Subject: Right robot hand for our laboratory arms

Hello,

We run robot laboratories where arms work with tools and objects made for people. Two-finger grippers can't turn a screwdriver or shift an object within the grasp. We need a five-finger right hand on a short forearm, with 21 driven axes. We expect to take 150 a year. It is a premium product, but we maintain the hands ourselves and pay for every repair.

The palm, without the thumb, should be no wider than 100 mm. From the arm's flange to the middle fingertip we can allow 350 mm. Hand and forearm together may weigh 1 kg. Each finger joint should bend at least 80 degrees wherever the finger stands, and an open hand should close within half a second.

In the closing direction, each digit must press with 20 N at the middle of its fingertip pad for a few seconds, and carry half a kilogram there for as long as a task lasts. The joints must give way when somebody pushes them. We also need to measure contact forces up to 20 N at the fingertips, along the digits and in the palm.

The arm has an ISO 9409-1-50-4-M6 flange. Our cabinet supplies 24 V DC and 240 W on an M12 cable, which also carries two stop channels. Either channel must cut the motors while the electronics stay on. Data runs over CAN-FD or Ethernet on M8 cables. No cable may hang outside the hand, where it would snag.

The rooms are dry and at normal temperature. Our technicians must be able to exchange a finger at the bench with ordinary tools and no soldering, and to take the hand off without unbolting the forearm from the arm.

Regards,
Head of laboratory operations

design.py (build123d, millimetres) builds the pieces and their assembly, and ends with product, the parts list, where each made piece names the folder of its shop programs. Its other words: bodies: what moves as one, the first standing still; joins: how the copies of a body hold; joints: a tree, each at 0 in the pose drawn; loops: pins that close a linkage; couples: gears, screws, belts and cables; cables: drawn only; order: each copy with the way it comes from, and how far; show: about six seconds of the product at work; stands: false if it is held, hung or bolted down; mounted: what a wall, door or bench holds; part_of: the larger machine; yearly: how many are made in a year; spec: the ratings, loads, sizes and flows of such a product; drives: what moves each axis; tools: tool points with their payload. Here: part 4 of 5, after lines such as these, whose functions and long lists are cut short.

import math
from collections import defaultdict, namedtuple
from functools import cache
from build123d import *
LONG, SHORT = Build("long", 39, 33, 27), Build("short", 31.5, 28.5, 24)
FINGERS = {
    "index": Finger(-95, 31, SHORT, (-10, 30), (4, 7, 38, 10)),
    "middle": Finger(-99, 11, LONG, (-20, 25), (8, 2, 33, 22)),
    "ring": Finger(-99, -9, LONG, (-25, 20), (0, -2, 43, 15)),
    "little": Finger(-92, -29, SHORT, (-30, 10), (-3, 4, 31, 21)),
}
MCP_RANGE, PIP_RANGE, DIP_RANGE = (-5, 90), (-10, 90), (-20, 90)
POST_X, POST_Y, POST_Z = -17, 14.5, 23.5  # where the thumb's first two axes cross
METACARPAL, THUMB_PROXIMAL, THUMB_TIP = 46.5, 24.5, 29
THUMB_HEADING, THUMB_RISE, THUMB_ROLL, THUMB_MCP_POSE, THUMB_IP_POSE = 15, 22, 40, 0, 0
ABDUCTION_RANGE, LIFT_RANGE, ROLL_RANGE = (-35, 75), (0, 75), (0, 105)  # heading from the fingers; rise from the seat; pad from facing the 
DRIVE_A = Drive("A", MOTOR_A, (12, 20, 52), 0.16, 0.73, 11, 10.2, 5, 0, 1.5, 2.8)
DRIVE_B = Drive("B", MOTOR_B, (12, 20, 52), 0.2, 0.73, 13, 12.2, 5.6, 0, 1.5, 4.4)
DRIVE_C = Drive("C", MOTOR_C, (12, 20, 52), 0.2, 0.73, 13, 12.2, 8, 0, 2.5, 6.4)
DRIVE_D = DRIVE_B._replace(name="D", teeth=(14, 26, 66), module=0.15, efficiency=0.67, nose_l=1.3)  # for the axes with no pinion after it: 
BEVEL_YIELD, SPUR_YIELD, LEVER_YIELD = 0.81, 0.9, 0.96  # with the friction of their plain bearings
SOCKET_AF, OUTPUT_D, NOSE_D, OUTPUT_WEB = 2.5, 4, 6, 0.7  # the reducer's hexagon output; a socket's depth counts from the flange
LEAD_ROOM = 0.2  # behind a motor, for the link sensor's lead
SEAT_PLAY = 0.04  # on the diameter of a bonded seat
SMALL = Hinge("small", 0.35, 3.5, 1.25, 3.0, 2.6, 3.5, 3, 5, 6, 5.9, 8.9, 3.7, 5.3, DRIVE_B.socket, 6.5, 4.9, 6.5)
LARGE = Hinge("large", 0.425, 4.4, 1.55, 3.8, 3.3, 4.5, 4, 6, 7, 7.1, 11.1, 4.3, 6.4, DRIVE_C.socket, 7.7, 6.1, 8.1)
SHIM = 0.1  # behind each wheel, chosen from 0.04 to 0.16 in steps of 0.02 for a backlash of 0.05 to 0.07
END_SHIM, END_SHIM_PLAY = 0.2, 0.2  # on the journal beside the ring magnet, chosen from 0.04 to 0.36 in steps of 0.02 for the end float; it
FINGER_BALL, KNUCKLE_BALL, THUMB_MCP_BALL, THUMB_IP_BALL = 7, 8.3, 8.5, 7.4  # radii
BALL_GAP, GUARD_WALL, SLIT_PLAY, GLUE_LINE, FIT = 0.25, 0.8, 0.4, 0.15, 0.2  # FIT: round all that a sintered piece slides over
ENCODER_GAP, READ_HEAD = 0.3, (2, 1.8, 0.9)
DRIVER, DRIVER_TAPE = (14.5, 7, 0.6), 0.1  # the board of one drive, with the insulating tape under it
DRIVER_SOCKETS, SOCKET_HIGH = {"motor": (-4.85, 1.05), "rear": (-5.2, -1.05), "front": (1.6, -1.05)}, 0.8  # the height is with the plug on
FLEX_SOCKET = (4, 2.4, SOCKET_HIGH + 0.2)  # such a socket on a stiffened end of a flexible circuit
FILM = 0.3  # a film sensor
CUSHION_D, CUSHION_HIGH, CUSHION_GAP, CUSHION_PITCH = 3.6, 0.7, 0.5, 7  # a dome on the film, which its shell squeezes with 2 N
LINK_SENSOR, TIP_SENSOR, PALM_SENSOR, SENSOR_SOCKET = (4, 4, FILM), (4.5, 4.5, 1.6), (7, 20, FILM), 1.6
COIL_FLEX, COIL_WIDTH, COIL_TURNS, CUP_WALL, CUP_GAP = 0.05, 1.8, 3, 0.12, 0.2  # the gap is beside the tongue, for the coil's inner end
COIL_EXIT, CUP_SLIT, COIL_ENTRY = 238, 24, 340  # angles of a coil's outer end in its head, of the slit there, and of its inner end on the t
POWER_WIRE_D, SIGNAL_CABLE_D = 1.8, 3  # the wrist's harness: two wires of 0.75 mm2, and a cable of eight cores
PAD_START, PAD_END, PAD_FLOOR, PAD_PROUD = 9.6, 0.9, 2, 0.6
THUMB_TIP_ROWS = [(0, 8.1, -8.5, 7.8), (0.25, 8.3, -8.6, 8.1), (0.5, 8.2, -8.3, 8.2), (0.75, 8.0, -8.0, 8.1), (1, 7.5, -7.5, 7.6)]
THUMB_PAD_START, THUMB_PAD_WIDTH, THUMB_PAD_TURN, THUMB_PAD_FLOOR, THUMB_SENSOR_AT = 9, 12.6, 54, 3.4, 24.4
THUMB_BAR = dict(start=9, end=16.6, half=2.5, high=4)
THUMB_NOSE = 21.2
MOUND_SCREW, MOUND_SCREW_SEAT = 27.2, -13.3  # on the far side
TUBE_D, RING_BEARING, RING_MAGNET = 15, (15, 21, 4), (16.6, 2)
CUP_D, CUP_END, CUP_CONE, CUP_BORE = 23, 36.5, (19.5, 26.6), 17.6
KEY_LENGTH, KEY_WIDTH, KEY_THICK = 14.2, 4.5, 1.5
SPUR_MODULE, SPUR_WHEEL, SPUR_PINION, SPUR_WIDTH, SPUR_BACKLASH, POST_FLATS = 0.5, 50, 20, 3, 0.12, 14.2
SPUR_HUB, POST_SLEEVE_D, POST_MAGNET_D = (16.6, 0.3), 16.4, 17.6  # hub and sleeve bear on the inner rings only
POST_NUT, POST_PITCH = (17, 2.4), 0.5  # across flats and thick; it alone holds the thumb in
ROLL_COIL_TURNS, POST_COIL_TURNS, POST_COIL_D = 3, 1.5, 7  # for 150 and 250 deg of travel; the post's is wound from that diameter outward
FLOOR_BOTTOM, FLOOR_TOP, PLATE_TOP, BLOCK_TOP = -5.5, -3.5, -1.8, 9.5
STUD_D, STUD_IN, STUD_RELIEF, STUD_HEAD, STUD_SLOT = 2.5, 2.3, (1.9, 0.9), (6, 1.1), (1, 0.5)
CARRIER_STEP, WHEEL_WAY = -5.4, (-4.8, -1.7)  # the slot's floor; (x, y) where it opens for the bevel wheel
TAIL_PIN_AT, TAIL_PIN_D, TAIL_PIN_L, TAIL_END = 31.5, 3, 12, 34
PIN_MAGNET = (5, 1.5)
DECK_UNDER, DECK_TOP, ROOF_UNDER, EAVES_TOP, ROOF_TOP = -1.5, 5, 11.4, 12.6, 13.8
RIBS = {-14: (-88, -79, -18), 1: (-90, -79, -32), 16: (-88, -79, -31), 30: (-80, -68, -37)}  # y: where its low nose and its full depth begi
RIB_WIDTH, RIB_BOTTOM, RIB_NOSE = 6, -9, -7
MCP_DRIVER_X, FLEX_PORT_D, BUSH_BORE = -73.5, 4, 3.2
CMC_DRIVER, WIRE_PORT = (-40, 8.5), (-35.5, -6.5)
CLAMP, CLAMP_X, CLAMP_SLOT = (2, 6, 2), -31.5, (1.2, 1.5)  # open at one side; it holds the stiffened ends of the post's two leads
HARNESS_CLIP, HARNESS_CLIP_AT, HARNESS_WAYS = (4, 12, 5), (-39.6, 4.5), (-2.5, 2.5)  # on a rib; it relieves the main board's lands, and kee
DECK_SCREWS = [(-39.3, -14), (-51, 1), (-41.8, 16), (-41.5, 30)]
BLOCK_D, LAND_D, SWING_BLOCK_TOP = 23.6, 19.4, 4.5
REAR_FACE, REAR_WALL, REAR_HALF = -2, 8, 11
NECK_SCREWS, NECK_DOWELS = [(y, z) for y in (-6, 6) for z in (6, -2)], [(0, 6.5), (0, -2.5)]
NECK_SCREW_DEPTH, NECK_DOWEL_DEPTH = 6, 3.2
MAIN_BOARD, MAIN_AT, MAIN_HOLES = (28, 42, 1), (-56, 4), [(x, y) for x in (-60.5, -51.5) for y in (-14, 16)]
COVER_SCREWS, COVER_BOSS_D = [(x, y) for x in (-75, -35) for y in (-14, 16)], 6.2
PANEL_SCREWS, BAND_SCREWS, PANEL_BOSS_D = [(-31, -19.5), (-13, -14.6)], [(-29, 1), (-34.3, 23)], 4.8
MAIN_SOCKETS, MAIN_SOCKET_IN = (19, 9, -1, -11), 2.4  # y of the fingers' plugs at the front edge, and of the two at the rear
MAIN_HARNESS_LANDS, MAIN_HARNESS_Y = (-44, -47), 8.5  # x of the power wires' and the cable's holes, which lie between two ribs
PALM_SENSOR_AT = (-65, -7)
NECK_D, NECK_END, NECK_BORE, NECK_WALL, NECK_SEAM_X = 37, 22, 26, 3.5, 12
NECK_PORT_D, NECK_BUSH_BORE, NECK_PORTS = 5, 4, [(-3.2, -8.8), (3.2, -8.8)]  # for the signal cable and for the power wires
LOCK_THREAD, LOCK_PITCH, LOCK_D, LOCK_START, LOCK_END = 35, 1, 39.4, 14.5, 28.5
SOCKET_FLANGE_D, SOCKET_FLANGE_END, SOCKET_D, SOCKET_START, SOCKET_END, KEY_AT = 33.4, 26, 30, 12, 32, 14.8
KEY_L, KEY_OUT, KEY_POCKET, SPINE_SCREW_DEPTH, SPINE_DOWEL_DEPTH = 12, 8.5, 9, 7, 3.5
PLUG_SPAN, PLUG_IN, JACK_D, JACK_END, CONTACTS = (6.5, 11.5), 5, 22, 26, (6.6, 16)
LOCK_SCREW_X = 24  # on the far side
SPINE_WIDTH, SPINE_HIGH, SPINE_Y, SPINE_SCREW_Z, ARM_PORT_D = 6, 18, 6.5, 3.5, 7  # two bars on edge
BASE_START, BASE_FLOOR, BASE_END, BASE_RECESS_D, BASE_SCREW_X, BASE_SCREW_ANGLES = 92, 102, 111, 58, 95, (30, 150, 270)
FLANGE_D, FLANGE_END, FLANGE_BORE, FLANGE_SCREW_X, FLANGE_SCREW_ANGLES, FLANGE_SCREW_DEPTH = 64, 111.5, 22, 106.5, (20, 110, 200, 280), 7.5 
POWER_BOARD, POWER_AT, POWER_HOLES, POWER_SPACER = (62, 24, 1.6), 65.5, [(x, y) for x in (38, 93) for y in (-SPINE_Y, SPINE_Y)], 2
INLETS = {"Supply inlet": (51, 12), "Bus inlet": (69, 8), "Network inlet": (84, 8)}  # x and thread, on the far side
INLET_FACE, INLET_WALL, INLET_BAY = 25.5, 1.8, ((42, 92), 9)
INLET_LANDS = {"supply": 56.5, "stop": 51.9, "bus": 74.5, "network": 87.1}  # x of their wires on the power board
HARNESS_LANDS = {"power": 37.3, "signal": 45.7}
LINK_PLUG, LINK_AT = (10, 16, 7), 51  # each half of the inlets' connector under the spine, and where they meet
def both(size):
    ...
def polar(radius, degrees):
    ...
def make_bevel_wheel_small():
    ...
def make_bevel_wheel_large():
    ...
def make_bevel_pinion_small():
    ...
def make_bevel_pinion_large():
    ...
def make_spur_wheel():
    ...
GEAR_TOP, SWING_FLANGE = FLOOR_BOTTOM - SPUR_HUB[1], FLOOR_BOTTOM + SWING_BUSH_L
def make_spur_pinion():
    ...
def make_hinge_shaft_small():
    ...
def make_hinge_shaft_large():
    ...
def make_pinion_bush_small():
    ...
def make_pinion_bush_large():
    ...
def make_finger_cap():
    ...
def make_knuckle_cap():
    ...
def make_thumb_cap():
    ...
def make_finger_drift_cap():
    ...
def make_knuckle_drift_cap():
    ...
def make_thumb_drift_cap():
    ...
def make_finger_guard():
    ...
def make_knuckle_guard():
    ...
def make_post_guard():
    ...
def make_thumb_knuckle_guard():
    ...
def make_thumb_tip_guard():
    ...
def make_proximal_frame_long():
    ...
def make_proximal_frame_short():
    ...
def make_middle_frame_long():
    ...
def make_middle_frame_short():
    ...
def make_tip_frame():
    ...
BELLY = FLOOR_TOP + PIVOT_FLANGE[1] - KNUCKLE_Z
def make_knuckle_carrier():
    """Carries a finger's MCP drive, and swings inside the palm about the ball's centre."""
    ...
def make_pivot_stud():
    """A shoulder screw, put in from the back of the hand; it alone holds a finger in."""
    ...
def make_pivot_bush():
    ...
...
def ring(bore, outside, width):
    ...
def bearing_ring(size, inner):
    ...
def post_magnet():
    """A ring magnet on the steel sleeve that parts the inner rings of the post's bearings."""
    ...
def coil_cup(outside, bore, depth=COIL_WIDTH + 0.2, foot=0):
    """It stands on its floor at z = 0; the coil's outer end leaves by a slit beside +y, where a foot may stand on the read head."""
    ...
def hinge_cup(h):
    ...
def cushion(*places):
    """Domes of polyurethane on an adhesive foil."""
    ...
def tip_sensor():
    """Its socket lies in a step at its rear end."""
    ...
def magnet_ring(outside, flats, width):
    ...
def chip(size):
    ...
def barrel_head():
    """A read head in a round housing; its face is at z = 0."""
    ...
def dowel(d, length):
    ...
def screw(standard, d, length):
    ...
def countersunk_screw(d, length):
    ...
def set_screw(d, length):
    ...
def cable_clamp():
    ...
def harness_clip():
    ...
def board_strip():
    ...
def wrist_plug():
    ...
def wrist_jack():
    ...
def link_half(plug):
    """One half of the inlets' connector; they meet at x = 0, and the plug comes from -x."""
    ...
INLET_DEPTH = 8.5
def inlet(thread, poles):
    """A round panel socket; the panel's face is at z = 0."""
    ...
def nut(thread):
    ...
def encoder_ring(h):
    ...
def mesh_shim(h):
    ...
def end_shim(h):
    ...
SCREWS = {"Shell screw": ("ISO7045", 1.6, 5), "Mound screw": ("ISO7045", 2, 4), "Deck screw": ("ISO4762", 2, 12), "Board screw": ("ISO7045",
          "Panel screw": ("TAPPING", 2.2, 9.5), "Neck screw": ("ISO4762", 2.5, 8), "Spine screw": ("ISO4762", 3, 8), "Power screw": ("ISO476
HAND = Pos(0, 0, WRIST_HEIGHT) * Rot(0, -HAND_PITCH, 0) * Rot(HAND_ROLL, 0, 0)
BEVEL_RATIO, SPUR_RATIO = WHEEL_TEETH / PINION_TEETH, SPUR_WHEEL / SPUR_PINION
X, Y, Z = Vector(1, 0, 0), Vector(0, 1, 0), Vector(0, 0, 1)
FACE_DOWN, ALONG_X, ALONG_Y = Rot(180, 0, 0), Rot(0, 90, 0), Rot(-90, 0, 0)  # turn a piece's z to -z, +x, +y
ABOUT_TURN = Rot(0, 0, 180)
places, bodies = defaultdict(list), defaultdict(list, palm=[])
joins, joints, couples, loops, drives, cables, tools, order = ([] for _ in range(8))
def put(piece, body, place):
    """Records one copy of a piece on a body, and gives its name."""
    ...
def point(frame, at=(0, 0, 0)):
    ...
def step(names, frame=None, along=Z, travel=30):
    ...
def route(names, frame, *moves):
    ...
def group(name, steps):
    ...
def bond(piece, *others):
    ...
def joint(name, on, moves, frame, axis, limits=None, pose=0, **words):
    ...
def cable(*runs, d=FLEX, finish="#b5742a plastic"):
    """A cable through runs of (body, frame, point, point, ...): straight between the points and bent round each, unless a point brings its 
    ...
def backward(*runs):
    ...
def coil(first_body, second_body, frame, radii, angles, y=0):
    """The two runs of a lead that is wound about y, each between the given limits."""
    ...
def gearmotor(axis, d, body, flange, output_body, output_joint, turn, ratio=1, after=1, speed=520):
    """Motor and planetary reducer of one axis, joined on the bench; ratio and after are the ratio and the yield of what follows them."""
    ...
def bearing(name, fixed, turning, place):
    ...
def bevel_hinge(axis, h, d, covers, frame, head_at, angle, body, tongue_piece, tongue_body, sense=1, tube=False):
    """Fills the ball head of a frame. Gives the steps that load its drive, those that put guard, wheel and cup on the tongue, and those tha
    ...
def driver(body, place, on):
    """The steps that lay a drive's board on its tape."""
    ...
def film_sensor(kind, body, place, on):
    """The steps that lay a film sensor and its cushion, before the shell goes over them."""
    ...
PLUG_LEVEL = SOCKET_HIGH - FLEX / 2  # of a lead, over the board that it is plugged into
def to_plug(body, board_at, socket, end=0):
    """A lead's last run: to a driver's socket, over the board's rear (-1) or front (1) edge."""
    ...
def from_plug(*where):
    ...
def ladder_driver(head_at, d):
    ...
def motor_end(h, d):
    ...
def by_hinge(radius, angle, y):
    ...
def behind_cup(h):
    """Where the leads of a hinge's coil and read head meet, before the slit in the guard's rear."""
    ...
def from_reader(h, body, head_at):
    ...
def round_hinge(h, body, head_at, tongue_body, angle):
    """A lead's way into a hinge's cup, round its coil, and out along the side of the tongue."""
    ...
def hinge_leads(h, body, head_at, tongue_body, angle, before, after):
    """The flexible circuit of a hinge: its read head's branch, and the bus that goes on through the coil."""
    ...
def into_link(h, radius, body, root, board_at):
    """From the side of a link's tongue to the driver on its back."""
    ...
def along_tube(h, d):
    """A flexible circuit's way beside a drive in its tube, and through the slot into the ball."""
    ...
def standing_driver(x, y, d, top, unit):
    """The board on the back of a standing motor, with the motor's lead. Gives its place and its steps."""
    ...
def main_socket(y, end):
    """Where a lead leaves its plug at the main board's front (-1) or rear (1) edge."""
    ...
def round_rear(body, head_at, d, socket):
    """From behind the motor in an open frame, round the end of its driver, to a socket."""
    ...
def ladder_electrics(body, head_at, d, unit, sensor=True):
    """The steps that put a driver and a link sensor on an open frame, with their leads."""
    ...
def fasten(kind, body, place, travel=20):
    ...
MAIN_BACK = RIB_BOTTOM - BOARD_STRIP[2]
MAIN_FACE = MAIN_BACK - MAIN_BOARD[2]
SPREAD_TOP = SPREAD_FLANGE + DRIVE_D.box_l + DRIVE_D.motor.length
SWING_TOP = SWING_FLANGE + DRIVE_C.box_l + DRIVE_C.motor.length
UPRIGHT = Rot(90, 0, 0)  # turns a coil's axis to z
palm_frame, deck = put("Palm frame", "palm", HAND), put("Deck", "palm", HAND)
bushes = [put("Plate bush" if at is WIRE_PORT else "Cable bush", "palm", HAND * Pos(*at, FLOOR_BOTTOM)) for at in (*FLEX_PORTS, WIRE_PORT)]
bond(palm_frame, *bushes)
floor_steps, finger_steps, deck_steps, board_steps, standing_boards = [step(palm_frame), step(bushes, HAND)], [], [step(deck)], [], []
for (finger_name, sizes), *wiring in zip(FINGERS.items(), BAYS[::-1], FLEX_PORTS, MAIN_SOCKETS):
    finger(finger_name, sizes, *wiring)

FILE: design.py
def thumb():
    """Post, metacarpal, carrier and two links. Gives the steps that fit its root drive, and those that fit the thumb."""
    post_at = HAND * Pos(POST_X, POST_Y, POST_Z) * Rot(0, 0, 180 - THUMB_HEADING)
    cmc_at, cmc_angle = post_at * Rot(0, -90, 0) * FACE_DOWN, 90 - THUMB_RISE
    meta_at = post_at * Rot(0, -THUMB_RISE, 0)
    mcp_at = meta_at * Pos(METACARPAL, 0, 0) * Rot(180 + THUMB_ROLL, 0, 0)
    first = mcp_at * Rot(0, -THUMB_MCP_POSE, 0)
    bar_end = first * Pos(THUMB_PROXIMAL, 0, 0)
    second = bar_end * Rot(0, -THUMB_IP_POSE, 0)
    ip_at = second * Rot(0, 0, 180)
    post_body, meta, carrier_body, proximal, tip, pinion_body = (f"thumb {part}" for part in ("post", "metacarpal", "carrier", "proximal", "tip", "abduction pinion"))
    joint("thumb abduction", "palm", post_body, post_at, -Z, ABDUCTION_RANGE, THUMB_HEADING)
    joint("thumb CMC", post_body, meta, post_at, -Y, LIFT_RANGE)
    joint("thumb rotation", meta, carrier_body, mcp_at, X, ROLL_RANGE, THUMB_ROLL)
    # It bends all the way only across the palm; toward the palm it meets the mound's lip just beyond 80 deg, and with the thumb low its pad lands first
    joint("thumb MCP", carrier_body, proximal, mcp_at, -Y, PIP_RANGE, THUMB_MCP_POSE, after={"thumb rotation": 90 - THUMB_ROLL})
    joint("thumb IP", proximal, tip, bar_end, -Y, DIP_RANGE, THUMB_IP_POSE)

    # tip, with the IP drive in it
    bar, frame = put("Thumb bar", proximal, first), put("Thumb tip frame", tip, ip_at)
    unit, load, gears_ip, close_ip = bevel_hinge("thumb IP", SMALL, DRIVE_A, ("Thumb tip", "Thumb"), frame, ip_at, THUMB_IP_POSE, tip, bar, proximal)
    pad_at = second * Rot(THUMB_PAD_TURN, 0, 0)
    shell, cushion, film = put("Thumb tip shell", tip, second), put("Thumb pad", tip, pad_at), put("Thumb film sensor", tip, pad_at)
    sensor = put("Tip sensor", tip, pad_at * Pos(THUMB_SENSOR_AT, 0, THUMB_PAD_FLOOR - TIP_SENSOR[2]))
    joins.append([shell, frame, "snap"])
    bond(shell, sensor, film, cushion)
    bond(cushion, film)
    tools.append({"on": cushion, "at": point(pad_at, (20, 0, THUMB_TIP_ROWS[3][3] + PAD_PROUD)), "payload_kg": 2})
    tip_group = group(tip, [step(frame), *load, *ladder_electrics(tip, ip_at, DRIVE_A, unit, sensor=False)])

    # proximal link, with the MCP driver; each shell goes on when the plugs under it are in
    b = THUMB_BAR
    middle = (b["start"] + b["end"]) / 2
    bar_board = first * Pos(middle, -b["half"], THUMB_DRIVER_Z) * Rot(90, 0, 0) * Rot(0, 0, 90)
    tube = put("Thumb sleeve", proximal, first)
    link_steps = [step(bar), *driver(proximal, bar_board, bar), *film_sensor("Link", proximal, first * Pos(middle, 0, b["high"]), bar)]
    outer_steps = [step(tube, first, X), *gears_ip, step(tip_group, second, X), *close_ip, step(shell, second, X), step(sensor, pad_at), step(film, pad_at), step(cushion, pad_at)]

    # carrier, with the MCP drive, and the rotation's coil on its end
    carrier = put("Thumb carrier", carrier_body, mcp_at)
    unit, load, gears, close_mcp = bevel_hinge("thumb MCP", SMALL, DRIVE_B, ("Thumb knuckle", "Thumb"), carrier, mcp_at, THUMB_MCP_POSE, carrier_body, bar, proximal, tube=True)
    front, back = (bearing("Ring bearing", meta, carrier_body, meta_at * Pos(x, 0, 0) * ALONG_X) for x in (CUP_END - RING_BEARING[2], CUP_FLOOR))
    magnet = put("Ring magnet", carrier_body, meta_at * Pos(CUP_FLOOR - RING_MAGNET[1] - 0.3, 0, 0) * ALONG_X)
    roll_cup = put("Flex cup rotation", meta, meta_at * Pos(ROLL_COIL_AT, 0, 0) * ALONG_X * Rot(0, 0, COIL_EXIT))
    bond(carrier, front[1], back[1], magnet)
    carrier_group = group(carrier_body, [step(carrier), *load, step(group(proximal, [*link_steps, *gears]), mcp_at, X), *close_mcp,
                                         *(step(piece, mcp_at, -X) for piece in (front, back, magnet, roll_cup)), *outer_steps])

    # metacarpal, with the rotation drive; its key floats in the carrier's notch, and passes torque alone
    metacarpal, mound = put("Metacarpal", meta, meta_at), put("Thumb mound", meta, post_at)
    roll = gearmotor("thumb rotation", DRIVE_D, meta, meta_at * Pos(ROLL_FLANGE, 0, 0), carrier_body, "thumb rotation", THUMB_ROLL)
    key_at = mcp_at * Pos(ROLL_END, 0, 0) * ALONG_X * Rot(0, 0, 90)
    key, roll_pin = put("Roll key", carrier_body, key_at), put("Roll pin", carrier_body, key_at * Pos(0, 0, KEY_THICK) * FACE_DOWN)
    reader = put("Round read head", meta, meta_at * Pos(META_HEAD_AT, 0, CUP_BORE / 2 + 0.05))
    socket = put("Flex socket", meta, meta_at * Pos(META_SOCKET_AT, 0, -META_FLAT) * FACE_DOWN)  # it is reached from below, with the thumb lifted
    roll_board = meta_at * Pos(META_FLAT_END - 0.2 - DRIVER[0] / 2, 0, META_FLAT)
    bond(metacarpal, roll.ring, front[0], back[0], reader, roll_cup)
    bond(roll_pin, key, roll.output)
    bond(socket, roll.ring)
    meta_steps = [step(metacarpal), step(roll.built, meta_at, X), step(roll_pin, meta_at, X), step(key, meta_at, X), *driver(meta, roll_board, roll.ring), step(reader, meta_at), step(socket, meta_at, -Z),
                  *film_sensor("Link", meta, meta_at * Pos(MOUND_SENSOR_AT, META_SEAT, 0) * ALONG_Y, metacarpal)]

    # post, with the CMC drive; its nut clamps wheel, inner rings and magnet against its shoulder, and draws the outer rings onto the frame's land
    post = put("Thumb post", post_body, cmc_at)
    unit, load, gears, close_cmc = bevel_hinge("thumb CMC", LARGE, DRIVE_C, ("Post", "Knuckle"), post, cmc_at, cmc_angle, post_body, metacarpal, meta, sense=-1, tube=True)
    upright = lambda z: HAND * Pos(POST_X, POST_Y, z)
    upper, lower = (bearing("Ring bearing", "palm", post_body, upright(z)) for z in (LAND[1], FLOOR_BOTTOM))
    magnet, post_cup = put("Post magnet", post_body, upright(LAND[0])), put("Flex cup post", post_body, post_at * Pos(0, 0, POST_END))
    wheel, post_nut = put("Spur wheel", post_body, post_at * Pos(0, 0, NUT_SEAT)), put("Post nut", post_body, post_at * Pos(0, 0, NUT_SEAT - POST_NUT[1]))
    bond(post, upper[1], magnet, post_cup)
    whole = group("thumb", [step(post), *load, step(group(meta, [*meta_steps, *gears]), cmc_at, X), *close_cmc, *(step(piece, HAND, -Z) for piece in (post_cup, upper, magnet)),
                            step(mound, meta_at, Z, 40), fasten("Mound screw", meta, meta_at * Pos(MOUND_SCREW, MOUND_SCREW_SEAT, 0) * Rot(90, 0, 0)), step(carrier_group, meta_at, X)])

    # abduction drive, standing in the frame
    off_tooth = (90 + THUMB_HEADING) % (360 / SPUR_WHEEL)
    heading = 90 + 180 / SPUR_PINION + off_tooth * SPUR_RATIO
    flange = HAND * Pos(*SWING_CENTRE, SWING_FLANGE) * ALONG_X
    joint(pinion_body, "palm", pinion_body, flange, X)
    swing = gearmotor("thumb abduction", DRIVE_C, "palm", flange, pinion_body, pinion_body, 90 - heading, SPUR_RATIO, SPUR_YIELD)
    pinion_at = HAND * Pos(*SWING_CENTRE, GEAR_TOP - SPUR_WIDTH) * Rot(0, 0, heading)
    pinion, bush = put("Spur pinion", pinion_body, pinion_at), put("Pinion bush large", "palm", HAND * Pos(*SWING_CENTRE, SWING_FLANGE) * FACE_DOWN)
    reader = put("Round read head", "palm", upright(POST_HEAD_Z) * ALONG_Y * Pos(0, 0, POST_MAGNET_D / 2 + ENCODER_GAP))
    couples.append({"follows": pinion_body, "drive": "thumb abduction", "ratio": -SPUR_RATIO, "between": [pinion, wheel]})
    bond(palm_frame, swing.ring, lower[0], reader)
    bond(pinion, swing.output)
    joins.append([bush, palm_frame, "press"])
    bond(bush, palm_frame)
    swing_board, steps = standing_driver(*SWING_CENTRE, DRIVE_C, SWING_TOP, swing)
    standing_boards.append(swing_board)
    cmc_board = HAND * Pos(*CMC_DRIVER, FLOOR_BOTTOM) * ABOUT_TURN * FACE_DOWN  # the thumb's two sockets lie behind the main board
    clamp = put("Cable clamp", "palm", HAND * Pos(CLAMP_X, CMC_DRIVER[1], FLOOR_BOTTOM) * FACE_DOWN)
    bond(clamp, palm_frame)
    root = [step(bush, HAND, -Z), step(swing.built, HAND), *steps, step(pinion, HAND, -Z), step(lower, HAND, -Z), step(reader, HAND, Y), *driver("palm", cmc_board, palm_frame), step(clamp, HAND, -Z)]

    # the abduction encoder's lead, and the bus from the main board
    top = SWING_TOP + DRIVER[2] + PLUG_LEVEL
    round_tower = [(POST_X + u, POST_Y + v, POST_HEAD_Z + 1.2 * rise) for rise, (u, v) in enumerate(polar(BLOCK_D / 2 + 0.7, a) for a in range(95, 220, 17))]
    cable(("palm", HAND, (POST_X, POST_Y + BLOCK_D / 2 - 0.1, POST_HEAD_Z), (POST_X, POST_Y + BLOCK_D / 2 + 0.5, POST_HEAD_Z), *round_tower, (POST_X - 7, 3, top - 2), (POST_X - 5, 1.2, top), (POST_X + 8, 1.2, top)), to_plug("palm", swing_board, "rear"))
    cable(("palm", HAND, *main_socket(MAIN_SOCKETS[0], 1), (-41, 17, MAIN_FACE), (-41, 12, RIB_BOTTOM - 0.5), (-41.5, 11, RIB_BOTTOM + 1.6)), to_plug("palm", cmc_board, "front"))

    # the thumb's two leads pass the clamp and the spur wheel, and are wound in the post's end
    under, start = POST_Z + POST_END - 0.5, THUMB_HEADING - 360 * POST_COIL_TURNS
    wound = lambda socket: [from_plug("palm", cmc_board, socket, -1), ("palm", HAND, (CLAMP_X + CLAMP[0] / 2 + 0.3, CMC_DRIVER[1], FLOOR_BOTTOM - DRIVER[2] - PLUG_LEVEL), (CLAMP_X + CLAMP[0], CMC_DRIVER[1] + 1, under)),
                            ("palm", upright(under) * UPRIGHT, *(by_hinge(POST_COIL_D / 2, start - 15, y) for y in (0, 1.2))),
                            *coil("palm", post_body, upright(POST_Z + POST_END) * UPRIGHT, (POST_COIL_D / 2, DRIVE_C.box_flats / 2), (start, THUMB_HEADING), CUP_WALL + COIL_WIDTH / 2),
                            (post_body, cmc_at, (POST_END + COIL_WIDTH + 0.8, 0, -DRIVE_C.box_flats / 2))]
    cable(*wound("motor"), (post_body, cmc_at, (motor_end(LARGE, DRIVE_C), 0, -4)), d=COIL_FLEX)
    hinge_leads(LARGE, post_body, cmc_at, meta, cmc_angle, [*wound("rear"), (post_body, cmc_at, *along_tube(LARGE, DRIVE_C))], into_link(LARGE, KNUCKLE_BALL, meta, cmc_at * Rot(0, -cmc_angle, 0), roll_board))

    # leads in the mound: the rotation's motor, and one circuit with branches to its encoder, the force sensor and the socket underneath
    level, front_plug = META_FLAT + DRIVER[2] + PLUG_LEVEL, from_plug(meta, roll_board, "front")
    about_roll = lambda x: meta_at * Pos(x, 0, 0) * Rot(0, 0, -90)
    cable((meta, meta_at, (10.6, 3.3, 5), (10.6, DRIVER[1] / 2 + 0.25, 5.9), (10.6, DRIVER[1] / 2 + 0.25, level)), to_plug(meta, roll_board, "motor"))
    cable(front_plug, (meta, meta_at, (META_FLAT_END - 0.5, -1, level), (META_FLAT_END - 0.3, -0.8, 10), (META_HEAD_AT - META_HEAD_D / 2, 0, CUP_D / 2 - 0.3)))
    cable(front_plug, (meta, meta_at, (18, 0, level + 0.3), (20, 3.9, level + 0.2), (21, 6, 6.9), (22, 8.7, 3.6), (22.6, META_SEAT + 0.1, 0.6), (MOUND_SENSOR_AT - LINK_SENSOR[0] / 2, META_SEAT + FILM / 2, 0)))
    socket_end = META_SOCKET_AT - FLEX_SOCKET[0] / 2
    cable(front_plug, (meta, meta_at, (socket_end - 0.6, -3.6, level)), *coil(meta, meta, about_roll(socket_end - 0.6), [TUBE_D / 2 + 0.3] * 2, (45, -45)),
          (meta, meta_at, (socket_end - 0.6, -3.8, -META_FLAT - 0.7), (socket_end - 0.6, 0, -META_FLAT - 0.2), (socket_end, 0, -META_FLAT - 0.2)))

    # from that socket the bus is wound on the carrier's end, and passes the MCP drive; with the motor's lead it goes round the MCP's coil
    y, low = CUP_WALL + COIL_WIDTH / 2, -META_FLAT - FLEX_SOCKET[2] - COIL_FLEX
    rolled = [(meta, meta_at, (META_SOCKET_AT, 0, low), (ROLL_FLANGE + 0.3, 0, low), (ROLL_COIL_AT - 0.4, 1.2, -CUP_BORE / 2 - 0.3), (ROLL_COIL_AT + y, 1.6, -CUP_BORE / 2 - 0.1)),
              *coil(meta, carrier_body, about_roll(ROLL_COIL_AT), (CUP_BORE / 2 - CUP_WALL - 0.15, TUBE_D / 2 + 0.08), (CUP_SLIT / 3 - 90, 88 - THUMB_ROLL + 360 * ROLL_COIL_TURNS), y),
              (carrier_body, mcp_at, (ROLL_END + 0.6, 0, -TUBE_D / 2 - 0.08), (ROLL_END - 0.15, 0, -TUBE_D / 2 - 0.08), (ROLL_END - 0.15, 0, -DRIVE_B.box_flats / 2 - 0.15))]
    passed = (carrier_body, mcp_at, *along_tube(SMALL, DRIVE_B), behind_cup(SMALL))
    side = -b["half"] - DRIVER[2] - PLUG_LEVEL
    to_bar = lambda socket: [*round_hinge(SMALL, carrier_body, mcp_at, proximal, THUMB_MCP_POSE),
                             (proximal, first, (b["start"] - 0.6, SMALL.tongue + CUP_GAP / 2, -3.4), (b["start"] - 0.6, -3.3, -3.4), (b["start"] + 0.6, side, -4.5)), to_plug(proximal, bar_board, socket)]
    cable(*rolled, passed, *to_bar("rear"), d=COIL_FLEX)
    cable(from_reader(SMALL, carrier_body, mcp_at), *to_bar("rear"), d=COIL_FLEX)
    cable((carrier_body, mcp_at, (motor_end(SMALL, DRIVE_B), 0, -4.6), (motor_end(SMALL, DRIVE_B) - 0.4, 0, -5.5)), passed, *to_bar("motor"), d=COIL_FLEX)

    # the IP's circuit, with the link sensor on a branch, and that of the pad's two sensors
    cable((proximal, first, (middle + LINK_SENSOR[0] / 2, 0, b["high"] + FILM / 2), (middle + 2.6, -1.4, b["high"] + 0.25), (middle + 3.7, -2.4, b["high"] + 0.3), (middle + 3.7, -3.6, b["high"] + 0.3), (middle + 2.4, side, 2)), to_plug(proximal, bar_board, "front"))
    hinge_leads(SMALL, tip, ip_at, proximal, THUMB_IP_POSE, [from_plug(tip, ladder_driver(ip_at, DRIVE_A), "front", 1)],
                [(proximal, first, (b["end"] + 0.5, -2, -3.3), (b["end"] + 0.3, -3.3, -3.3), (b["end"] - 1, side, -2)), to_plug(proximal, bar_board, "front")])
    gap = LEAD_ROOM / 2 - motor_end(SMALL, DRIVE_A)
    for end in ((THUMB_SENSOR_AT - TIP_SENSOR[0] / 2 + SENSOR_SOCKET / 2, 0, THUMB_PAD_FLOOR - 0.3), (THUMB_NOSE + FIT, 0, THUMB_CORE + FILM / 2)):
        cable(*backward(*round_rear(tip, ip_at, DRIVE_A, "rear")), (tip, second, (gap, -2.4, 2.6), (gap, -2.8, 3.85), (THUMB_NOSE + 0.1, -2.8, 3.85)), (tip, pad_at, (THUMB_NOSE + 0.6, 0.4, min(end[2], 4.2)), end))
    return root, [step(whole, HAND, Z, 50), step(wheel, HAND, -Z), step(post_nut, HAND, -Z)]


root_steps, thumb_steps = thumb()


def palm():
    """Deck, boards, shells and neck on the palm frame."""
    at = lambda xy, z: HAND * Pos(*xy, z)
    strips = [put("Board strip", "palm", at((MAIN_AT[0], y), MAIN_BACK)) for y in RIBS if abs(y - MAIN_AT[1]) < MAIN_BOARD[1] / 2]
    main = put("Main board", "palm", at(MAIN_AT, MAIN_BACK) * FACE_DOWN)
    root, centre, band, back, neck = (put(piece, "palm", HAND) for piece in ("Root panel", "Palm panel", "Heel band", "Back cover", "Neck"))
    dowels = [put("Neck dowel", "palm", HAND * Pos(REAR_FACE - NECK_DOWEL_DEPTH, y, z) * ALONG_X) for y, z in NECK_DOWELS]
    plug, clip = put("Wrist plug", "palm", HAND), put("Harness clip", "palm", at(HARNESS_CLIP_AT, RIB_BOTTOM) * FACE_DOWN)
    sensor_steps = film_sensor("Palm", "palm", at(PALM_SENSOR_AT, ROOF_TOP), deck)
    bond(palm_frame, clip, *strips)
    bond(centre, root, band)
    ports = [put("Neck bush", "palm", HAND * Pos(REAR_FACE, y, z) * ALONG_X) for y, z in NECK_PORTS]
    bond(neck, plug, *ports)
    joins.extend([pin, palm_frame, "press"] for pin in dowels)

    # the bus to the standing drives is one circuit with six plugs, and the palm sensor on a branch; then the wrist's harness
    *spread_boards, swing_board = standing_boards
    (px, py), (sx, sy), top = WIRE_PORT, DRIVER_SOCKETS["front"], DRIVER[2] + PLUG_LEVEL
    rising = ("palm", HAND, *main_socket(MAIN_SOCKETS[3], 1), (px - 3, py - 2.5, MAIN_FACE), (px, py, RIB_BOTTOM + 1.5), (px, py, SPREAD_TOP - 2))
    cable(rising, ("palm", spread_boards[2], (-DRIVER[0] / 2 - 4, -4.5, top), (sx, -4.5, top)), to_plug("palm", spread_boards[2], "front"))
    cable(rising, ("palm", HAND, (px + 3, py, SWING_TOP)), to_plug("palm", swing_board, "front", 1))
    for a, b in zip(spread_boards, spread_boards[1:]):
        cable(from_plug("palm", a, "front"), ("palm", a, (sx, sy + 1, top + 0.3)), ("palm", b, (sx, sy - 1, top + 0.3)), to_plug("palm", b, "front"))
    x, y = PALM_SENSOR_AT
    cable(("palm", HAND, (x + PALM_SENSOR[0] / 2, y, ROOF_TOP + FILM / 2), (x + 5, y, ROOF_TOP + FILM / 2)), to_plug("palm", spread_boards[2], "front", 1))
    level, wires = RIB_BOTTOM - HARNESS_CLIP[2] / 2, both(POWER_WIRE_D / 2 + 0.1)
    for d, (y, z), clipped, side, land in ((SIGNAL_CABLE_D, NECK_PORTS[0], HARNESS_WAYS[0], 0, MAIN_HARNESS_LANDS[1]), *((POWER_WIRE_D, NECK_PORTS[1], HARNESS_WAYS[1], side, MAIN_HARNESS_LANDS[0]) for side in wires)):
        held, lane = HARNESS_CLIP_AT[1] + clipped + side, y + side - 1.4  # the lane passes the post's nut
        cable(("palm", HAND, (PLUG_SPAN[0], y + side, z + 0.5), (REAR_FACE + NECK_WALL + 0.5, y + side, z), (REAR_FACE - 1, y + side, z), (-9, lane, level), (-24, lane, level), (-34, held, level), (-42.5, held, level),
               (land, MAIN_HARNESS_Y + 1.8 * side, MAIN_FACE - d / 2)), d=d, finish="black rubber")
    return group("hand", [
        *floor_steps, *root_steps, *board_steps,
        step(group("deck", [*deck_steps, *sensor_steps]), HAND, Z, 80), *(fasten("Deck screw", "palm", at(xy, DECK_TOP)) for xy in DECK_SCREWS), *finger_steps,
        step(strips, HAND, -Z), step(main, HAND, -Z), *(fasten("Board screw", "palm", at(xy, MAIN_FACE) * FACE_DOWN) for xy in MAIN_HOLES),
        step(clip, HAND, -Z), step(dowels, HAND, X),
        route([group("palm shell", [step(centre), step(root, HAND, -X), step(band, HAND, Z)])], HAND, Vector(4.5, -7.7, 22), Z * 60),
        *(fasten("Panel screw", "palm", at(xy, FLOOR_BOTTOM) * FACE_DOWN) for xy in PANEL_SCREWS + BAND_SCREWS),
        *thumb_steps,
        step(neck, HAND, X), *(fasten("Neck screw", "palm", HAND * Pos(REAR_FACE + NECK_WALL, y, z) * ALONG_X, 40) for y, z in NECK_SCREWS),
        step(ports, HAND, X), step(plug, HAND, X),  # its harness is soldered to the main board before the back is closed
        step(back, HAND, Vector(0, 0.3, -1).normalized(), 40), *(fasten("Cover screw", "palm", at(xy, COVER_SEAT) * FACE_DOWN) for xy in COVER_SCREWS)])

def forearm():
    """The arm's side of the quick-change wrist, on its spine, base and flange, and the hand plugged into it."""
    hand = palm()
    flange, base, socket, collar, cuff, cover, jack = (put(piece, "palm", HAND) for piece in ("Arm flange", "Forearm base", "Wrist socket", "Lock collar", "Cuff", "Forearm cover", "Wrist jack"))
    spine = [put("Spine", "palm", HAND * Pos(0, y, 0)) for y in both(SPINE_Y)]
    level = SPINE_HIGH / 2 + POWER_SPACER
    spacers = [put("Board spacer", "palm", HAND * Pos(x, y, SPINE_HIGH / 2)) for x, y in POWER_HOLES]
    board = put("Power board", "palm", HAND * Pos(POWER_AT, 0, level))
    key = put("Key pin", "palm", HAND * Pos(NECK_END - KEY_OUT, 0, KEY_AT) * ALONG_X)
    dowels = [[put("Spine dowel", "palm", HAND * Pos(x, y, z) * Rot(0, turn, 0)) for y, z in SPINE_DOWELS] for x, turn in ((SOCKET_END + SPINE_DOWEL_DEPTH, -90), (ARM_END - SPINE_DOWEL_DEPTH, 90))]
    receptacle, plug = (put(piece, "palm", HAND * Pos(LINK_AT, 0, -SPINE_HIGH / 2)) for piece in ("Inlet receptacle", "Inlet plug"))
    joins.extend([[key, socket, "press"], [plug, receptacle, "snap"], *([pin, bar, "press"] for end in dowels for pin, bar in zip(end, spine))])
    bars = [group(f"spine {k}", [step(bar), step(front, HAND, -X), step(rear, HAND, X)]) for k, (bar, front, rear) in enumerate(zip(spine, *dowels), 1)]
    bond(receptacle, *spine)
    bond(jack, socket)
    bond(cuff, collar)
    inlets = [step(cover)]
    for piece, (x, thread) in INLETS.items():
        face = HAND * Pos(x, INLET_FACE, 0) * ALONG_Y * Rot(0, 0, 90)
        inlets += [step(put(piece, "palm", face), face), route([put(f"Inlet nut M{thread}", "palm", face * Pos(0, 0, -INLET_WALL) * FACE_DOWN)], HAND, -Y * 12, X * 60)]

    # the inlets' pigtails run forward to a plug that is put in through the cover's open front; its receptacle is wired to the board beforehand
    beside_spine, low = SPINE_Y + SPINE_WIDTH / 2 + 1.4, -(SPINE_HIGH + LINK_PLUG[2]) / 2
    (supply, _), (bus, _), (network, _) = INLETS.values()
    pigtails = ((supply + 1.8, INLET_LANDS["supply"] + 1.8, POWER_WIRE_D), (supply - 1.8, INLET_LANDS["supply"] - 1.8, POWER_WIRE_D), (supply - 3.6, INLET_LANDS["stop"], 1.6),
                (bus, INLET_LANDS["bus"], 1.6), (network, INLET_LANDS["network"], 2))
    for k, (start, land, d) in enumerate(pigtails):
        pole, run, front, rear = 5 - 2.5 * k, low + 4 - 2 * k, LINK_AT - LINK_PLUG[0], LINK_AT + LINK_PLUG[0]
        cable(("palm", HAND, (start, INLET_FACE - INLET_DEPTH, 0), (start, 14, -1), (start - 3, 14, run), (front - 6, 12, run), (front - 6, pole, low), (front, pole, low)), d=d, finish="black rubber")
        cable(("palm", HAND, (rear, pole, low), (rear + 4 + k, pole, low), (rear + 4 + k, beside_spine, low + 1), (land, beside_spine, level - 6), (land, beside_spine - 0.8, level)), d=d, finish="black rubber")

    # the wrist's harness lies in a loop between the bars, long enough to solder the receptacle before it goes into the socket
    for d, y, z, lane, land in ((SIGNAL_CABLE_D, -1.6, 0, -1.9, (HARNESS_LANDS["signal"], 0)), *((POWER_WIRE_D, 1.3, side, 1.5 + side, (HARNESS_LANDS["power"], 1.8 * side)) for side in (-1, 1))):
        cable(("palm", HAND, (JACK_END, y, z), (SOCKET_END + 2, y, z), (SOCKET_END + 9, lane, -5), (SOCKET_END + 26, lane, -5), (SOCKET_END + 26, lane, 4), (land[0] + 1, lane, 4), (*land, level)), d=d, finish="black rubber")

    ladder = group("spine", [step(board), step(spacers, HAND, -Z), *(step(bar, HAND, -Z) for bar in bars), *(fasten("Power screw", "palm", HAND * Pos(x, y, level + POWER_BOARD[2])) for x, y in POWER_HOLES)])
    built = group("forearm", [
        step(base), step(ladder, HAND, -X), *(fasten("Spine screw", "palm", HAND * Pos(BASE_FLOOR, y, z) * ALONG_X) for y, z in SPINE_SCREWS), step(receptacle, HAND, -Z),
        step(group("forearm cover", inlets), HAND, -X, 100), *(fasten("Board screw", "palm", HAND * radial(a, BASE_SCREW_X, COVER_SCREW_R)) for a in BASE_SCREW_ANGLES),
        step(plug, HAND, -X, 40), step(group("wrist socket", [step(socket), step(key, HAND, -X), step(collar, HAND, X), step(cuff, HAND, X)]), HAND, -X),
        *(fasten("Spine screw", "palm", HAND * Pos(SOCKET_INSIDE[-1][0], y, z) * Rot(0, -90, 0)) for y, z in SPINE_SCREWS), step(jack, HAND, -X)])
    order.extend([
        step(flange), step(built, HAND, -X), *(fasten("Flange screw", "palm", HAND * radial(a, FLANGE_SCREW_X, FLANGE_SCREW_TOP)) for a in FLANGE_SCREW_ANGLES),
        step(hand, HAND, -X, 40), fasten("Lock screw", "palm", HAND * radial(0, LOCK_SCREW_X, LOCK_D / 2))])


forearm()


def copies(piece, shape):
    return [place * shape for place in places[piece]]


if __name__ == "__main__":
    assembly = Compound(children=[
        *copies("Palm frame", make_palm_frame()),  # Palm frame
        *copies("Deck", make_deck()),  # Deck
        *copies("Tip frame", make_tip_frame()),  # Tip frame
        *copies("Tip shell short", make_tip_shell_short()),  # Tip shell short
        *copies("Finger pad short", make_finger_pad_short()),  # Finger pad short
        *copies("Middle frame short", make_middle_frame_short()),  # Middle frame short
        *copies("Middle sleeve short", make_middle_sleeve_short()),  # Middle sleeve short
        *copies("Bevel pinion small", make_bevel_pinion_small()),  # Bevel pinion small
        *copies("Bevel wheel small", make_bevel_wheel_small()),  # Bevel wheel small
        *copies("Hinge shaft small", make_hinge_shaft_small()),  # Hinge shaft small
        *copies("Finger guard", make_finger_guard()),  # Finger guard
        *copies("Finger cap", make_finger_cap()),  # Finger cap
        *copies("Finger drift cap", make_finger_drift_cap()),  # Finger drift cap
        *copies("Pinion bush small", make_pinion_bush_small()),  # Pinion bush small
        *copies("Driver board", make_driver_board()),  # Driver board
        *copies("Proximal frame short", make_proximal_frame_short()),  # Proximal frame short
        *copies("Proximal sleeve short", make_proximal_sleeve_short()),  # Proximal sleeve short
        *copies("Knuckle carrier", make_knuckle_carrier()),  # Knuckle carrier
        *copies("Pivot stud", make_pivot_stud()),  # Pivot stud
        *copies("Pivot bush", make_pivot_bush()),  # Pivot bush
        *copies("Bevel pinion large", make_bevel_pinion_large()),  # Bevel pinion large
        *copies("Bevel wheel large", make_bevel_wheel_large()),  # Bevel wheel large
        *copies("Hinge shaft large", make_hinge_shaft_large()),  # Hinge shaft large
        *copies("Knuckle guard", make_knuckle_guard()),  # Knuckle guard
        *copies("Knuckle cap", make_knuckle_cap()),  # Knuckle cap
        *copies("Knuckle drift cap", make_knuckle_drift_cap()),  # Knuckle drift cap
        *copies("Pinion bush large", make_pinion_bush_large()),  # Pinion bush large
        *copies("Spread lever", make_spread_lever()),  # Spread lever
        *copies("Spread lever long", make_spread_lever_long()),  # Spread lever long
        *copies("Drive pin", make_drive_pin()),  # Drive pin
        *copies("Tip shell long", make_tip_shell_long()),  # Tip shell long
        *copies("Finger pad long", make_finger_pad_long()),  # Finger pad long
        *copies("Middle frame long", make_middle_frame_long()),  # Middle frame long
        *copies("Middle sleeve long", make_middle_sleeve_long()),  # Middle sleeve long
        *copies("Proximal frame long", make_proximal_frame_long()),  # Proximal frame long
        *copies("Proximal sleeve long", make_proximal_sleeve_long()),  # Proximal sleeve long
        *copies("Thumb bar", make_thumb_bar()),  # Thumb bar
        *copies("Thumb tip frame", make_thumb_tip_frame()),  # Thumb tip frame
        *copies("Thumb tip guard", make_thumb_tip_guard()),  # Thumb tip guard
        *copies("Thumb cap", make_thumb_cap()),  # Thumb cap
        *copies("Thumb drift cap", make_thumb_drift_cap()),  # Thumb drift cap
        *copies("Thumb tip shell", make_thumb_tip_shell()),  # Thumb tip shell
        *copies("Thumb pad", make_thumb_pad()),  # Thumb pad
        *copies("Thumb sleeve", make_thumb_sleeve()),  # Thumb sleeve
        *copies("Thumb carrier", make_thumb_carrier()),  # Thumb carrier
        *copies("Thumb knuckle guard", make_thumb_knuckle_guard()),  # Thumb knuckle guard
        *copies("Roll key", make_roll_key()),  # Roll key
        *copies("Roll pin", make_roll_pin()),  # Roll pin
        *copies("Metacarpal", make_metacarpal()),  # Metacarpal
        *copies("Thumb mound", make_thumb_mound()),  # Thumb mound
        *copies("Thumb post", make_thumb_post()),  # Thumb post
        *copies("Post nut", make_post_nut()),  # Post nut
        *copies("Post guard", make_post_guard()),  # Post guard
        *copies("Spur wheel", make_spur_wheel()),  # Spur wheel
        *copies("Spur pinion", make_spur_pinion()),  # Spur pinion
        *copies("Main board", make_main_board()),  # Main board
        *copies("Root panel", make_root_panel()),  # Root panel
        *copies("Palm panel", make_palm_panel()),  # Palm panel
        *copies("Heel band", make_heel_band()),  # Heel band
        *copies("Back cover", make_back_cover()),  # Back cover
        *copies("Neck", make_neck()),  # Neck
        *copies("Arm flange", make_arm_flange()),  # Arm flange
        *copies("Forearm base", make_forearm_base()),  # Forearm base
        *copies("Wrist socket", make_wrist_socket()),  # Wrist socket
        *copies("Lock collar", make_lock_collar()),  # Lock collar
        *copies("Cuff", make_cuff()),  # Cuff
        *copies("Forearm cover", make_forearm_cover()),  # Forearm cover
        *copies("Spine", make_spine()),  # Spine
        *copies("Power board", make_power_board()),  # Power board
        *copies("Cable bush", ring(BUSH_BORE, FLEX_PORT_D - SEAT_PLAY, FLOOR_TOP - FLOOR_BOTTOM)),  # Cable bush
        *copies("Plate bush", ring(BUSH_BORE, FLEX_PORT_D - SEAT_PLAY, PLATE_TOP - FLOOR_BOTTOM)),  # Plate bush
        *copies("Tip sensor", tip_sensor()),  # Tip sensor
        *copies("Shell screw", screw(*SCREWS["Shell screw"])),  # Shell screw
        *copies("Reducer A ring", reducer_ring(DRIVE_A)),  # Reducer A ring
        *copies("Reducer A output", reducer_output(DRIVE_A)),  # Reducer A output
        *copies("Reducer A sun", reducer_sun(DRIVE_A)),  # Reducer A sun
        *copies("Motor A stator", stator(DRIVE_A)),  # Motor A stator
        *copies("Motor A rotor", rotor(DRIVE_A)),  # Motor A rotor
        *copies("Encoder ring small", encoder_ring(SMALL)),  # Encoder ring small
        *copies("Read head", chip(READ_HEAD)),  # Read head
        *copies("Flex cup small", hinge_cup(SMALL)),  # Flex cup small
        *copies("Flex cup large", hinge_cup(LARGE)),  # Flex cup large
        *copies("Flex cup rotation", coil_cup(CUP_BORE - SEAT_PLAY, TUBE_D + 0.3)),  # Flex cup rotation
        *copies("Flex cup post", coil_cup(DRIVE_C.box_d, POST_COIL_D + 0.4)),  # Flex cup post
        *copies("Flex socket", chip(FLEX_SOCKET)),  # Flex socket
        *copies("Mesh shim small", mesh_shim(SMALL)),  # Mesh shim small
        *copies("Mesh shim large", mesh_shim(LARGE)),  # Mesh shim large
        *copies("End shim small", end_shim(SMALL)),  # End shim small
        *copies("End shim large", end_shim(LARGE)),  # End shim large
        *copies("Driver tape", chip((*DRIVER[:2], DRIVER_TAPE))),  # Driver tape
        *copies("Link sensor", chip(LINK_SENSOR)),  # Link sensor
        *copies("Link cushion", cushion(0)),  # Link cushion
        *copies("Thumb film sensor", thumb_film()),  # Thumb film sensor
        *copies("Reducer B ring", reducer_ring(DRIVE_B)),  # Reducer B ring
        *copies("Reducer B output", reducer_output(DRIVE_B)),  # Reducer B output
        *copies("Reducer B sun", reducer_sun(DRIVE_B)),  # Reducer B sun
        *copies("Motor B stator", stator(DRIVE_B)),  # Motor B stator
        *copies("Motor B rotor", rotor(DRIVE_B)),  # Motor B rotor
        *copies("Tail pin", dowel(TAIL_PIN_D, TAIL_PIN_L)),  # Tail pin
        *copies("Reducer C ring", reducer_ring(DRIVE_C)),  # Reducer C ring
        *copies("Reducer C output", reducer_output(DRIVE_C)),  # Reducer C output
        *copies("Reducer C sun", reducer_sun(DRIVE_C)),  # Reducer C sun
        *copies("Motor C stator", stator(DRIVE_C)),  # Motor C stator
        *copies("Motor C rotor", rotor(DRIVE_C)),  # Motor C rotor
        *copies("Encoder ring large", encoder_ring(LARGE)),  # Encoder ring large
        *copies("Reducer D ring", reducer_ring(DRIVE_D)),  # Reducer D ring
        *copies("Reducer D output", reducer_output(DRIVE_D)),  # Reducer D output
        *copies("Reducer D sun", reducer_sun(DRIVE_D)),  # Reducer D sun
        *copies("Pin magnet", magnet_ring(PIN_MAGNET[0], SOCKET_AF, PIN_MAGNET[1])),  # Pin magnet
        *copies("Ring bearing outer ring", bearing_ring(RING_BEARING, inner=False)),  # Ring bearing outer ring
        *copies("Ring bearing inner ring", bearing_ring(RING_BEARING, inner=True)),  # Ring bearing inner ring
        *copies("Ring magnet", ring(TUBE_D + SEAT_PLAY, *RING_MAGNET)),  # Ring magnet
        *copies("Post magnet", post_magnet()),  # Post magnet
        *copies("Round read head", barrel_head()),  # Round read head
        *copies("Mound screw", screw(*SCREWS["Mound screw"])),  # Mound screw
        *copies("Cable clamp", cable_clamp()),  # Cable clamp
        *copies("Palm sensor", chip(PALM_SENSOR)),  # Palm sensor
        *copies("Palm cushion", cushion(0, *both(CUSHION_PITCH))),  # Palm cushion
        *copies("Board strip", board_strip()),  # Board strip
        *copies("Neck dowel", dowel(2, 6)),  # Neck dowel
        *copies("Spine dowel", dowel(2, 6)),  # Spine dowel
        *copies("Key pin", dowel(2, KEY_L)),  # Key pin
        *copies("Wrist plug", wrist_plug()),  # Wrist plug
        *copies("Harness clip", harness_clip()),  # Harness clip
        *copies("Neck bush", ring(NECK_BUSH_BORE, NECK_PORT_D - SEAT_PLAY, NECK_WALL)),  # Neck bush
        *copies("Deck screw", screw(*SCREWS["Deck screw"])),  # Deck screw
        *copies("Board screw", screw(*SCREWS["Board screw"])),  # Board screw
        *copies("Panel screw", screw(*SCREWS["Panel screw"])),  # Panel screw
        *copies("Cover screw", screw(*SCREWS["Cover screw"])),  # Cover screw
        *copies("Neck screw", screw(*SCREWS["Neck screw"])),  # Neck screw
        *copies("Wrist jack", wrist_jack()),  # Wrist jack
        *copies("Inlet receptacle", link_half(plug=False)),  # Inlet receptacle
        *copies("Inlet plug", link_half(plug=True)),  # Inlet plug
        *copies("Board spacer", ring(2.2, 4, POWER_SPACER)),  # Board spacer
        *copies("Supply inlet", inlet(12, 4)),  # Supply inlet
        *copies("Inlet nut M12", nut(12)),  # Inlet nut M12
        *copies("Bus inlet", inlet(8, 2)),  # Bus inlet
        *copies("Inlet nut M8", nut(8)),  # Inlet nut M8
        *copies("Network inlet", inlet(8, 4)),  # Network inlet
        *copies("Spine screw", screw(*SCREWS["Spine screw"])),  # Spine screw
        *copies("Power screw", screw(*SCREWS["Power screw"])),  # Power screw
        *copies("Flange screw", countersunk_screw(3, 8)),  # Flange screw
        *copies("Lock screw", set_screw(2, 3)),  # Lock screw
    ])


# ================================================================ product
WHITE, GREY, PAD_GREY = "#d9d5cd paint", "#8d877e paint", "#aaa397 plastic"
ALLOY, BRIGHT = "aluminium 7075-T6", "aluminium 6061-T6"


def made(material, finish, *names):
    return {name: {"folder": name.lower().replace(" ", "_"), "material": material, "finish": finish} for name in names}


def bought(what, finish, material, grams):
    return {name: {"bought": what, "finish": finish, "material": material, "grams": weight} for name, weight in grams.items()}


def drive_pieces(d):
    m = d.motor
    motor = f"brushless motor {m.d} x {m.length}, outer rotor, 24 V, {m.ohms} ohm, {1000 * m.peak:g} mN m peak, with its own bearings, a flatted {m.d / 10:g} mm shaft, rotor encoder, thermistor and plug"
    reducer = f"planetary reducer {d.box_d} x {d.box_l}, {reduction(d):g}:1, one compound stage of module {d.module}, greased, hexagon output"
    return {**bought(motor, "copper", "steel", {f"Motor {m.name} stator": round(0.7 * m.grams, 2)}), **bought(motor, "blackened steel", "steel", {f"Motor {m.name} rotor": round(0.3 * m.grams, 2)}),
            **bought(reducer, "steel", "steel", {f"Reducer {d.name} ring": round(0.5 * d.grams, 2), f"Reducer {d.name} output": round(0.492 * d.grams, 2), f"Reducer {d.name} sun": round(0.008 * d.grams, 2)})}


def cup_pieces(h, grams):
    what = f"flexible circuit cassette {h.cup} x {h.slot - h.tongue - 0.25:g} with two keyed plugs, on an encoder ring magnet {h.magnet} mm with hexagon bore"
    return {**bought(what, "#b5742a plastic", "plastic", {f"Flex cup {h.name}": 0.05}), **bought(what, "blackened steel", "NdFeB", {f"Encoder ring {h.name}": grams}),
            **bought(f"shim washer {h.seat + 1} x {SHIM}, hardened, hexagon bore {h.hexagon}", "steel", "steel", {f"Mesh shim {h.name}": 0.015}),
            **bought(f"shim washer {h.journal} x {h.seat - END_SHIM_PLAY:g} x {END_SHIM}, hardened, selected in thickness", "steel", "steel", {f"End shim {h.name}": 0.02})}


def bearing_pieces(name, catalogue, size, grams):
    return bought(f"ball bearing {catalogue}, {size[0]} x {size[1]} x {size[2]}, shielded", "steel", "steel", {f"{name} outer ring": round(0.6 * grams, 2), f"{name} inner ring": round(0.4 * grams, 2)})


def posed(**angles):
    """Joint values that set all four fingers to these angles from straight."""
    index = {"spread": 0, "MCP": 1, "PIP": 2, "DIP": 3}
    return {f"{name} {axis}": (angle[k] if isinstance(angle, tuple) else angle) - f.pose[index[axis]] for k, (name, f) in enumerate(FINGERS.items()) for axis, angle in angles.items()}


def thumb_pose(abduction, cmc, rotation, mcp, ip):
    return {"thumb abduction": abduction, "thumb CMC": cmc, "thumb rotation": rotation, "thumb MCP": mcp, "thumb IP": ip}


lock_thread = {"d": LOCK_THREAD, "pitch": LOCK_PITCH, "from": [LOCK_START + 1.8, 0, 0], "to": [NECK_END, 0, 0]}
pieces = {
    **made("PA12", WHITE, "Root panel", "Palm panel", "Heel band", "Back cover", "Thumb mound", "Thumb sleeve", "Thumb tip shell", "Cuff", "Forearm cover",
           *(f"{piece} {b.name}" for piece in ("Proximal sleeve", "Middle sleeve", "Tip shell") for b in (LONG, SHORT))),
    **made("PA12", GREY, "Finger guard", "Knuckle guard", "Post guard", "Thumb knuckle guard", "Thumb tip guard"),
    **made("rubber NBR", PAD_GREY, "Finger pad long", "Finger pad short", "Thumb pad"),
    **made(ALLOY, GREY, "Tip frame", "Metacarpal", "Thumb carrier", "Thumb bar", "Thumb tip frame",
           *(f"{piece} frame {b.name}" for piece in ("Proximal", "Middle") for b in (LONG, SHORT))),
    **made(ALLOY, "#8d877e anodised aluminium", "Palm frame", "Deck"),
    **made(BRIGHT, GREY, "Neck"),
    **made("phosphor bronze", GREY, *(f"{hinge} {cap}" for hinge in ("Finger", "Knuckle", "Thumb") for cap in ("cap", "drift cap"))),
    **made("alloy steel 42CrMo4", GREY, "Knuckle carrier"),
    **made("stainless steel 303", GREY, "Thumb post"),
    **made("stainless steel 303", "steel", "Post nut"),
    **made("stainless steel 303", "#6f6a62 paint", "Lock collar"),
    **made(BRIGHT, "aluminium", "Wrist socket", "Spine", "Forearm base", "Arm flange"),
    **made("alloy steel 42CrMo4", "blackened steel", "Spur wheel", "Spur pinion", "Pivot stud"),
    **made("case-hardening steel 16MnCr5", "blackened steel", *(f"Bevel {gear} {h.name}" for gear in ("wheel", "pinion") for h in (SMALL, LARGE))),
    **made("stainless steel 420", "steel", "Hinge shaft small", "Hinge shaft large", "Drive pin", "Roll pin", "Roll key", "Spread lever", "Spread lever long"),
    **made("phosphor bronze", "bronze", "Pivot bush", "Pinion bush small", "Pinion bush large"),
    **made("FR4", "green", "Driver board", "Main board", "Power board"),
    # Motors, reducers, flexible circuits with their cups, encoder magnets, shims and force sensors are ordered to the maker's drawing, and are in no catalogue
    **drive_pieces(DRIVE_A), **drive_pieces(DRIVE_B), **drive_pieces(DRIVE_C), **drive_pieces(DRIVE_D),
    **bearing_pieces("Ring bearing", "6702", RING_BEARING, 3.3),
    **cup_pieces(SMALL, 0.09), **cup_pieces(LARGE, 0.16),
    **bought("flexible circuit cassette 17.6 x 2 with a keyed plug", "#b5742a plastic", "plastic", {"Flex cup rotation": 0.1}),
    **bought("flexible circuit cassette 13 x 2 with two keyed plugs", "#b5742a plastic", "plastic", {"Flex cup post": 0.1}),
    **bought("keyed board-to-flex socket, 0.35 pitch, 6 poles and 2 of 3 A, on a stiffener", "black plastic", "plastic", {"Flex socket": 0.02}),
    **bought("encoder ring magnet 5 mm, bonded NdFeB, hexagon bore", "blackened steel", "NdFeB", {"Pin magnet": 0.1}),
    **bought("encoder ring magnet 16.6 x 15 x 2, bonded NdFeB", "blackened steel", "NdFeB", {"Ring magnet": 0.5}),
    **bought("encoder ring magnet 17.6 x 2, bonded NdFeB, on a steel sleeve 15 x 16.4 x 7", "blackened steel", "steel", {"Post magnet": 2.2}),
    **bought("absolute magnetic angle sensor, 3.3 V, on a flexible tail", "black plastic", "plastic", {"Read head": 0.02}),
    **bought("absolute magnetic angle sensor, 3.3 V, in a 3 mm barrel", "black plastic", "plastic", {"Round read head": 0.05}),
    **bought("three-axis force sensor 4.5 x 4.5, 25 N, 3.3 V", "black plastic", "plastic", {"Tip sensor": 0.1}),
    **bought("three-axis film force sensor 4 x 4, 25 N, 3.3 V", "black plastic", "plastic", {"Link sensor": 0.03}),
    **bought("film force sensor array 7 x 20, 25 N, 3.3 V", "black plastic", "plastic", {"Palm sensor": 0.1}),
    **bought("flexible film force sensor array 12 x 13, 25 N, 3.3 V", "black plastic", "plastic", {"Thumb film sensor": 0.08}),
    **bought("self-adhesive polyurethane bumpers 3.6 x 0.7, 60 Shore A", "black rubber", "rubber", {"Link cushion": 0.01, "Palm cushion": 0.03}),
    **bought("keyed wrist plug with locating peg, 10 poles, 20 A", "black plastic", "plastic", {"Wrist plug": 6}),
    **bought("keyed wrist receptacle with locating peg, 10 poles, 20 A", "black plastic", "plastic", {"Wrist jack": 5}),
    **bought("latching wire-to-wire connector, 2 poles of 15 A and 8 signal poles", "black plastic", "plastic", {"Inlet receptacle": 1.5, "Inlet plug": 1.5}),
    **bought("M12 T-coded panel socket, 24 V 12 A: supply and two stop channels", "steel", "brass", {"Supply inlet": 9}),
    **bought("M8 panel socket, 2 poles: CAN-FD", "steel", "brass", {"Bus inlet": 4}),
    **bought("M8 panel socket, 4 poles: Ethernet", "steel", "brass", {"Network inlet": 4}),
    **bought("nylon spacer 2.2 x 4 x 2", "white plastic", "PA6", {"Board spacer": 0.02}),
    **bought("nylon cable bush 3.2 x 4 x 2", "white plastic", "PA6", {"Cable bush": 0.01}),
    **bought("nylon cable bush 3.2 x 4 x 3.7", "white plastic", "PA6", {"Plate bush": 0.02}),
    **bought("nylon cable bush 4 x 5 x 3.5", "white plastic", "PA6", {"Neck bush": 0.03}),
    **bought("nylon cable clamp 2 x 6 x 2 for flat leads, self-adhesive", "white plastic", "PA6", {"Cable clamp": 0.02}),
    **bought("nylon cable clip 4 x 12 x 5 for a 3 mm cable and two wires, self-adhesive", "white plastic", "PA6", {"Harness clip": 0.2}),
    **bought("polyester insulating strip 28 x 7 x 0.25, self-adhesive", "white plastic", "plastic", {"Board strip": 0.05}),
    **bought("insulating thermal tape 14.5 x 7 x 0.1, adhesive on both faces", "white plastic", "plastic", {"Driver tape": 0.02}),
    "Inlet nut M8": {"bought": "ISO4035 M8x0.5"}, "Inlet nut M12": {"bought": "ISO4035 M12x1"},
    **bought(f"dowel pin ISO 8734 A, {TAIL_PIN_D} m6 x {TAIL_PIN_L}, hardened to 60 HRC and ground", "steel", "steel", {"Tail pin": 0.66}),
    "Key pin": {"bought": f"ISO2338 2x{KEY_L}"}, "Neck dowel": {"bought": "ISO2338 2x6"}, "Spine dowel": {"bought": "ISO2338 2x6"},
    "Flange screw": {"bought": "ISO10642 M3x8"}, "Lock screw": {"bought": "ISO4026 M2x3"},
    **{name: {"bought": f"{standard} {'' if standard == 'TAPPING' else 'M'}{d}x{length}"} for name, (standard, d, length) in SCREWS.items()},
}
pieces["Neck"]["threads"], pieces["Lock collar"]["threads"] = [{"male": True, **lock_thread}], [{"male": False, **lock_thread}]
pieces["Pivot stud"]["threads"] = [{"male": True, "d": STUD_D, "pitch": 0.45, "from": [0, 0, STUD_RELIEF[1]], "to": [0, 0, STUD_IN]}]
pieces["Knuckle carrier"]["threads"] = [{"male": False, "d": STUD_D, "pitch": 0.45, "from": [0, 0, BELLY], "to": [0, 0, CARRIER_STEP]}]
pieces["Thumb post"]["threads"] = [{"male": True, "d": TUBE_D, "pitch": POST_PITCH, "from": [POST_END, 0, 0], "to": [POST_THREAD_END, 0, 0]}]
pieces["Post nut"]["threads"] = [{"male": False, "d": TUBE_D, "pitch": POST_PITCH, "from": [0, 0, 0], "to": [0, 0, POST_NUT[1]]}]
for name, (_, thread) in INLETS.items():
    pieces[name]["threads"] = [{"male": True, "d": thread, "pitch": 1 if thread == 12 else 0.5, "from": [0, 0, 0], "to": [0, 0, -INLET_DEPTH]}]

product = {
    "name": "Dexterous robot hand, 21 axes",
    "yearly": 150,
    "pieces": pieces,
    "bodies": bodies,
    # Glue is a medium retaining compound on bearings, bushes, shafts, gears and drives, whose torque goes through flats and hexagons; transfer
    #   tape under boards and sensors; epoxy on shells, guards and pads. All machine screws take a medium thread locker
    # Repair, with the back cover off: a finger comes out after its two plugs and its pivot stud; the thumb after its two plugs, the post's nut and the
    #   spur wheel; the palm's shell then after its four screws. A hinge is opened by pressing shaft and near cap out (1.5 kN) through the far cap's hole.
    "joins": joins,
    "joints": joints,
    "couples": couples,
    "loops": loops,
    "drives": drives,
    "tools": tools,
